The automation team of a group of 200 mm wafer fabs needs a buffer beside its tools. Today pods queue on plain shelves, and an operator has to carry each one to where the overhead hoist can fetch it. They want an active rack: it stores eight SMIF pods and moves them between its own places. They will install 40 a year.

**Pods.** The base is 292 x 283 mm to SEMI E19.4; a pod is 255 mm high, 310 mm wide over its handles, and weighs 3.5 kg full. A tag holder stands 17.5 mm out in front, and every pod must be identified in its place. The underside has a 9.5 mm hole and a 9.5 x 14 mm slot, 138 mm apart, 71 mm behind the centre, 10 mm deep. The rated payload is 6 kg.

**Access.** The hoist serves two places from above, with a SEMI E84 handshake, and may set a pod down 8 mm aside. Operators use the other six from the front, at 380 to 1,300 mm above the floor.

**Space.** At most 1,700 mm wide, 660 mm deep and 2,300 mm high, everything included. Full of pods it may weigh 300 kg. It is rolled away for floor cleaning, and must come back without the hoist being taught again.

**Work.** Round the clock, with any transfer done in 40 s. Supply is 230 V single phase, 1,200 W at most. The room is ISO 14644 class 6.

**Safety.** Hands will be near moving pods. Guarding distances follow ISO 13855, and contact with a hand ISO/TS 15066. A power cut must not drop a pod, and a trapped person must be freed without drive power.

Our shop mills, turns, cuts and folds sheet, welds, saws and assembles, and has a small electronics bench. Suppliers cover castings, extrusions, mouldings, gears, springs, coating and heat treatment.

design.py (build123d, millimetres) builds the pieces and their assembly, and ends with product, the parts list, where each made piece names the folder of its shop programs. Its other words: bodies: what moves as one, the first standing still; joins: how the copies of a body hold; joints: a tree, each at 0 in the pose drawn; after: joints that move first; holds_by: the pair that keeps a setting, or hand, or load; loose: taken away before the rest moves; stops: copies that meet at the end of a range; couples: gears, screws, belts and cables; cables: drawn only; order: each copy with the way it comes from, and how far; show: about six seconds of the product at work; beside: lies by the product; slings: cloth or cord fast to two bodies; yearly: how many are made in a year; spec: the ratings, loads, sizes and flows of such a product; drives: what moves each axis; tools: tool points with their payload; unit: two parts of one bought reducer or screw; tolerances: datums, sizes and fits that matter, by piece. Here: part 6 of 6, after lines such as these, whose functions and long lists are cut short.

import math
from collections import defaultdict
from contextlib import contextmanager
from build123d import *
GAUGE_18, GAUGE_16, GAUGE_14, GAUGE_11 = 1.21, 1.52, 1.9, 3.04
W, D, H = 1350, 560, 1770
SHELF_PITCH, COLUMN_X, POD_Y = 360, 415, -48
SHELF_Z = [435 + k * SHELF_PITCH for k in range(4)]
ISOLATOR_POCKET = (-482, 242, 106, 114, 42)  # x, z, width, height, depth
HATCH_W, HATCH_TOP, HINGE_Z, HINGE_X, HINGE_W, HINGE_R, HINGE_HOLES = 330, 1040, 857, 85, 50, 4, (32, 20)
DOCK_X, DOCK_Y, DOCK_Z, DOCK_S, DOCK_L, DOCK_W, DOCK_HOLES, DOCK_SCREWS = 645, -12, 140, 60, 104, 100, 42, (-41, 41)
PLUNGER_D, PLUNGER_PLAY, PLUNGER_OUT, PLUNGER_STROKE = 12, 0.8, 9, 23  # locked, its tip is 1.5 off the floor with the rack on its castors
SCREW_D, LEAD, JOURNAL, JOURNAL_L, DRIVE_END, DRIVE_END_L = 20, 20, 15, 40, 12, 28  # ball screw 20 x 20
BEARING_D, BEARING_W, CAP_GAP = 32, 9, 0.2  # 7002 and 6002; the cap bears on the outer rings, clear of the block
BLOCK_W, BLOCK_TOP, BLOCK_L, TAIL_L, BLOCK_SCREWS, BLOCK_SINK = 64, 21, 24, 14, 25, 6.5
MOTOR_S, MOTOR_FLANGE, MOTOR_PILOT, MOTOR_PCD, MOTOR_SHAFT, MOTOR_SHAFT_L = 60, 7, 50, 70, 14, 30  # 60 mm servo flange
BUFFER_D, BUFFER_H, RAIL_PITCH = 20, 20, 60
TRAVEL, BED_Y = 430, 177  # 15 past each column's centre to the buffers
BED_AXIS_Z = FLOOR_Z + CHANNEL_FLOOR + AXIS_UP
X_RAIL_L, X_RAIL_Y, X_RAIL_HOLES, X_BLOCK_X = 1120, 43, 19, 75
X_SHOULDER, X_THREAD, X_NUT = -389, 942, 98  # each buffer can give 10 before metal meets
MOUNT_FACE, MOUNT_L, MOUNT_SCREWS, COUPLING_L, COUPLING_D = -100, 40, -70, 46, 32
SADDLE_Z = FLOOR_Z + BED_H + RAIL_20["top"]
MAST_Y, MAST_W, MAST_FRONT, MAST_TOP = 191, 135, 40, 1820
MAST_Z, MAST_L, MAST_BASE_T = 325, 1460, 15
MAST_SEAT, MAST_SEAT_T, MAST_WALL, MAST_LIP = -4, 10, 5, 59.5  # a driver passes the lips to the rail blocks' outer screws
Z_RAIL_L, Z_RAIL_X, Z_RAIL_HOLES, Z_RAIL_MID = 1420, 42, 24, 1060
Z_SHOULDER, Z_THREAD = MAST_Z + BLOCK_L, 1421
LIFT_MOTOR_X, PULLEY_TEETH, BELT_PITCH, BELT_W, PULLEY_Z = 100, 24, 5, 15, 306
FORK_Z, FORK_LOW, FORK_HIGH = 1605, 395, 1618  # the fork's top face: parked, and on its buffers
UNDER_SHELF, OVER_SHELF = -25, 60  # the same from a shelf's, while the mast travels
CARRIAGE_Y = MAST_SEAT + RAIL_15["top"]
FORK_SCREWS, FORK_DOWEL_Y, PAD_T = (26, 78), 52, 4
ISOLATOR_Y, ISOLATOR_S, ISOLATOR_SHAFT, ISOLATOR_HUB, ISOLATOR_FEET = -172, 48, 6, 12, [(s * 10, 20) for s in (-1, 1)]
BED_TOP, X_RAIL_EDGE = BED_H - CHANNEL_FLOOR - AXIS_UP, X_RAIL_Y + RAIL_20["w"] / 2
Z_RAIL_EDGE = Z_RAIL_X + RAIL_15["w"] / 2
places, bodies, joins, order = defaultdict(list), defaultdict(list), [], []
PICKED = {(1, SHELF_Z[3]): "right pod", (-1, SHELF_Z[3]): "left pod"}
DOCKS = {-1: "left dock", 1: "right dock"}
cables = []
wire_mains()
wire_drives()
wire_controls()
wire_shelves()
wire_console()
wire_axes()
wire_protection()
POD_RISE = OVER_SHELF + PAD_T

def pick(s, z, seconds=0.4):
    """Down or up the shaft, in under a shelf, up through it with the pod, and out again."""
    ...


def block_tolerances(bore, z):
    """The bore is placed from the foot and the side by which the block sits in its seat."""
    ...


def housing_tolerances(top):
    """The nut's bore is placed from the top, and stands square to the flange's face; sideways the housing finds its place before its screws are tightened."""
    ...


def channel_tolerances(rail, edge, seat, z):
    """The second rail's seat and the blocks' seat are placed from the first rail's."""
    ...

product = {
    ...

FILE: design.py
    "joints": [
        {"name": "travel", "type": "slide", "on": "frame", "moves": "mast", "at": [0, BED_Y, BED_AXIS_Z], "axis": [1, 0, 0], "range": [-TRAVEL, TRAVEL],
         "after": {"lift": SHELF_Z[3] + UNDER_SHELF - FORK_Z}},
        {"name": "lift", "type": "slide", "on": "mast", "moves": "fork", "at": [0, MAST_Y, FORK_Z], "axis": [0, 0, 1], "range": [FORK_LOW - FORK_Z, FORK_HIGH - FORK_Z]},
        {"name": "travel screw", "type": "hinge", "on": "frame", "moves": "travel screw", "at": [X_SHOULDER, BED_Y, BED_AXIS_Z], "axis": [1, 0, 0]},
        {"name": "lift screw", "type": "hinge", "on": "mast", "moves": "lift screw", "at": [0, MAST_Y, Z_SHOULDER], "axis": [0, 0, 1]},
        {"name": "lift motor", "type": "hinge", "on": "mast", "moves": "lift motor", "at": [LIFT_MOTOR_X, MAST_Y, MAST_Z], "axis": [0, 0, 1]},
        {"name": "hatch", "type": "hinge", "on": "frame", "moves": "hatch", "at": [0, -D / 2 - 2 * GAUGE_14 - HINGE_R, HINGE_Z], "axis": [1, 0, 0], "range": [0, 180],
         "holds_by": ["Hinge base-1", "Hinge leaf-1"]},
        {"name": "isolator", "type": "hinge", "on": "frame", "moves": "isolator", "at": [ISOLATOR_POCKET[0], ISOLATOR_Y, ISOLATOR_POCKET[1]], "axis": [0, 1, 0], "range": [0, 90],
         "holds_by": ["Isolator-1", "Isolator shaft-1"]},
        *[{"name": name, "type": "slide", "on": "frame", "moves": name, "at": [s * DOCK_X, DOCK_Y, DOCK_Z], "axis": [0, 0, -1], "range": [0, PLUNGER_STROKE],
           "holds_by": [f"Dock clamp-{number}", f"Dock plunger-{number}"]} for number, (s, name) in enumerate(DOCKS.items(), 1)],
        *[{"name": name, "type": "slide", "on": "frame", "moves": name, "at": [s * COLUMN_X, POD_Y, z], "axis": [0, 0, 1], "range": [0, POD_RISE], "loose": True}
          for (s, z), name in PICKED.items()],
    ],
    "stops": [
        {"joint": "travel", "at": -TRAVEL, "between": ["Saddle-1", "Buffer-1"]},
        {"joint": "travel", "at": TRAVEL, "between": ["Saddle-1", "Buffer-2"]},
        {"joint": "lift", "at": FORK_LOW - FORK_Z, "between": ["Carriage-1", "Buffer-3"]},
        {"joint": "lift", "at": FORK_HIGH - FORK_Z, "between": ["Carriage-1", "Buffer-5"]},
        {"joint": "hatch", "at": 0, "between": ["Hatch-1", "Console-1"]},
        {"joint": "hatch", "at": 180, "between": ["Hinge leaf-1", "Hinge base-1"]},
    ],
    "couples": [
        {"follows": "travel screw", "drive": "travel", "ratio": -360 / LEAD, "between": ["Travel ball screw-1", "Travel ball nut-1"], "unit": True},
        {"follows": "lift screw", "drive": "lift", "ratio": -360 / LEAD, "between": ["Lift ball screw-1", "Lift ball nut-1"], "unit": True},
        {"follows": "lift motor", "drive": "lift screw", "between": ["Motor pulley-1", "Screw pulley-1"], "belt": "Lift belt-1"},
    ],
    "drives": [  # the screws give 0.9 of the motor's torque, the belt 0.95; both axes speed up at 1 m/s2; the travel stops at 2, the lift at 6
        {"joint": "travel", "by": ["Travel motor-1", "Travel motor shaft-1"], "rated": 355, "peak": 1070, "speed": 400, "brake": False},
        {"joint": "lift", "by": ["Lift motor-1", "Lift motor shaft-1"], "rated": 340, "peak": 1020, "speed": 350, "brake": True},
    ],
    "tools": [{"on": "Fork-1", "at": [0, POD_Y, FORK_Z + PAD_T], "payload_kg": 6}],
    "slings": [["Travel chain-1", "frame", "mast"], ["Lift chain-1", "mast", "fork"]],  # cable chains: they roll along, and never come taut
    "cables": cables,
    "order": order,
    "beside": ["Pilot socket-1", "Floor socket-1"],  # on site, they and the floor brackets are anchored to the floor
    "tolerances": {
        "Bearing block": block_tolerances(BEARING_D, -BEARING_W),
        "Tail block": block_tolerances(BEARING_D, TAIL_L / 2),
        "Motor mount": block_tolerances(MOTOR_PILOT + 0.05, MOUNT_FACE + 2),
        "Travel nut housing": housing_tolerances(SADDLE_Z - BED_AXIS_Z),
        "Lift nut housing": housing_tolerances(CARRIAGE_Y),
        "Bed": channel_tolerances(X_RAIL_Y, X_RAIL_EDGE, BED_TOP, RAIL_PITCH / 2),
        "Mast": channel_tolerances(Z_RAIL_X, Z_RAIL_EDGE, MAST_SEAT, MAST_L / 2),
    },
    "show": [*pick(1, SHELF_Z[3]), {"move": {"lift": SHELF_Z[0] + UNDER_SHELF - FORK_Z}, "seconds": 1.5}, *pick(-1, SHELF_Z[3], 1.5)],
    "spec": {"grams": 232000, "volts": 230, "watts": 1200},
}
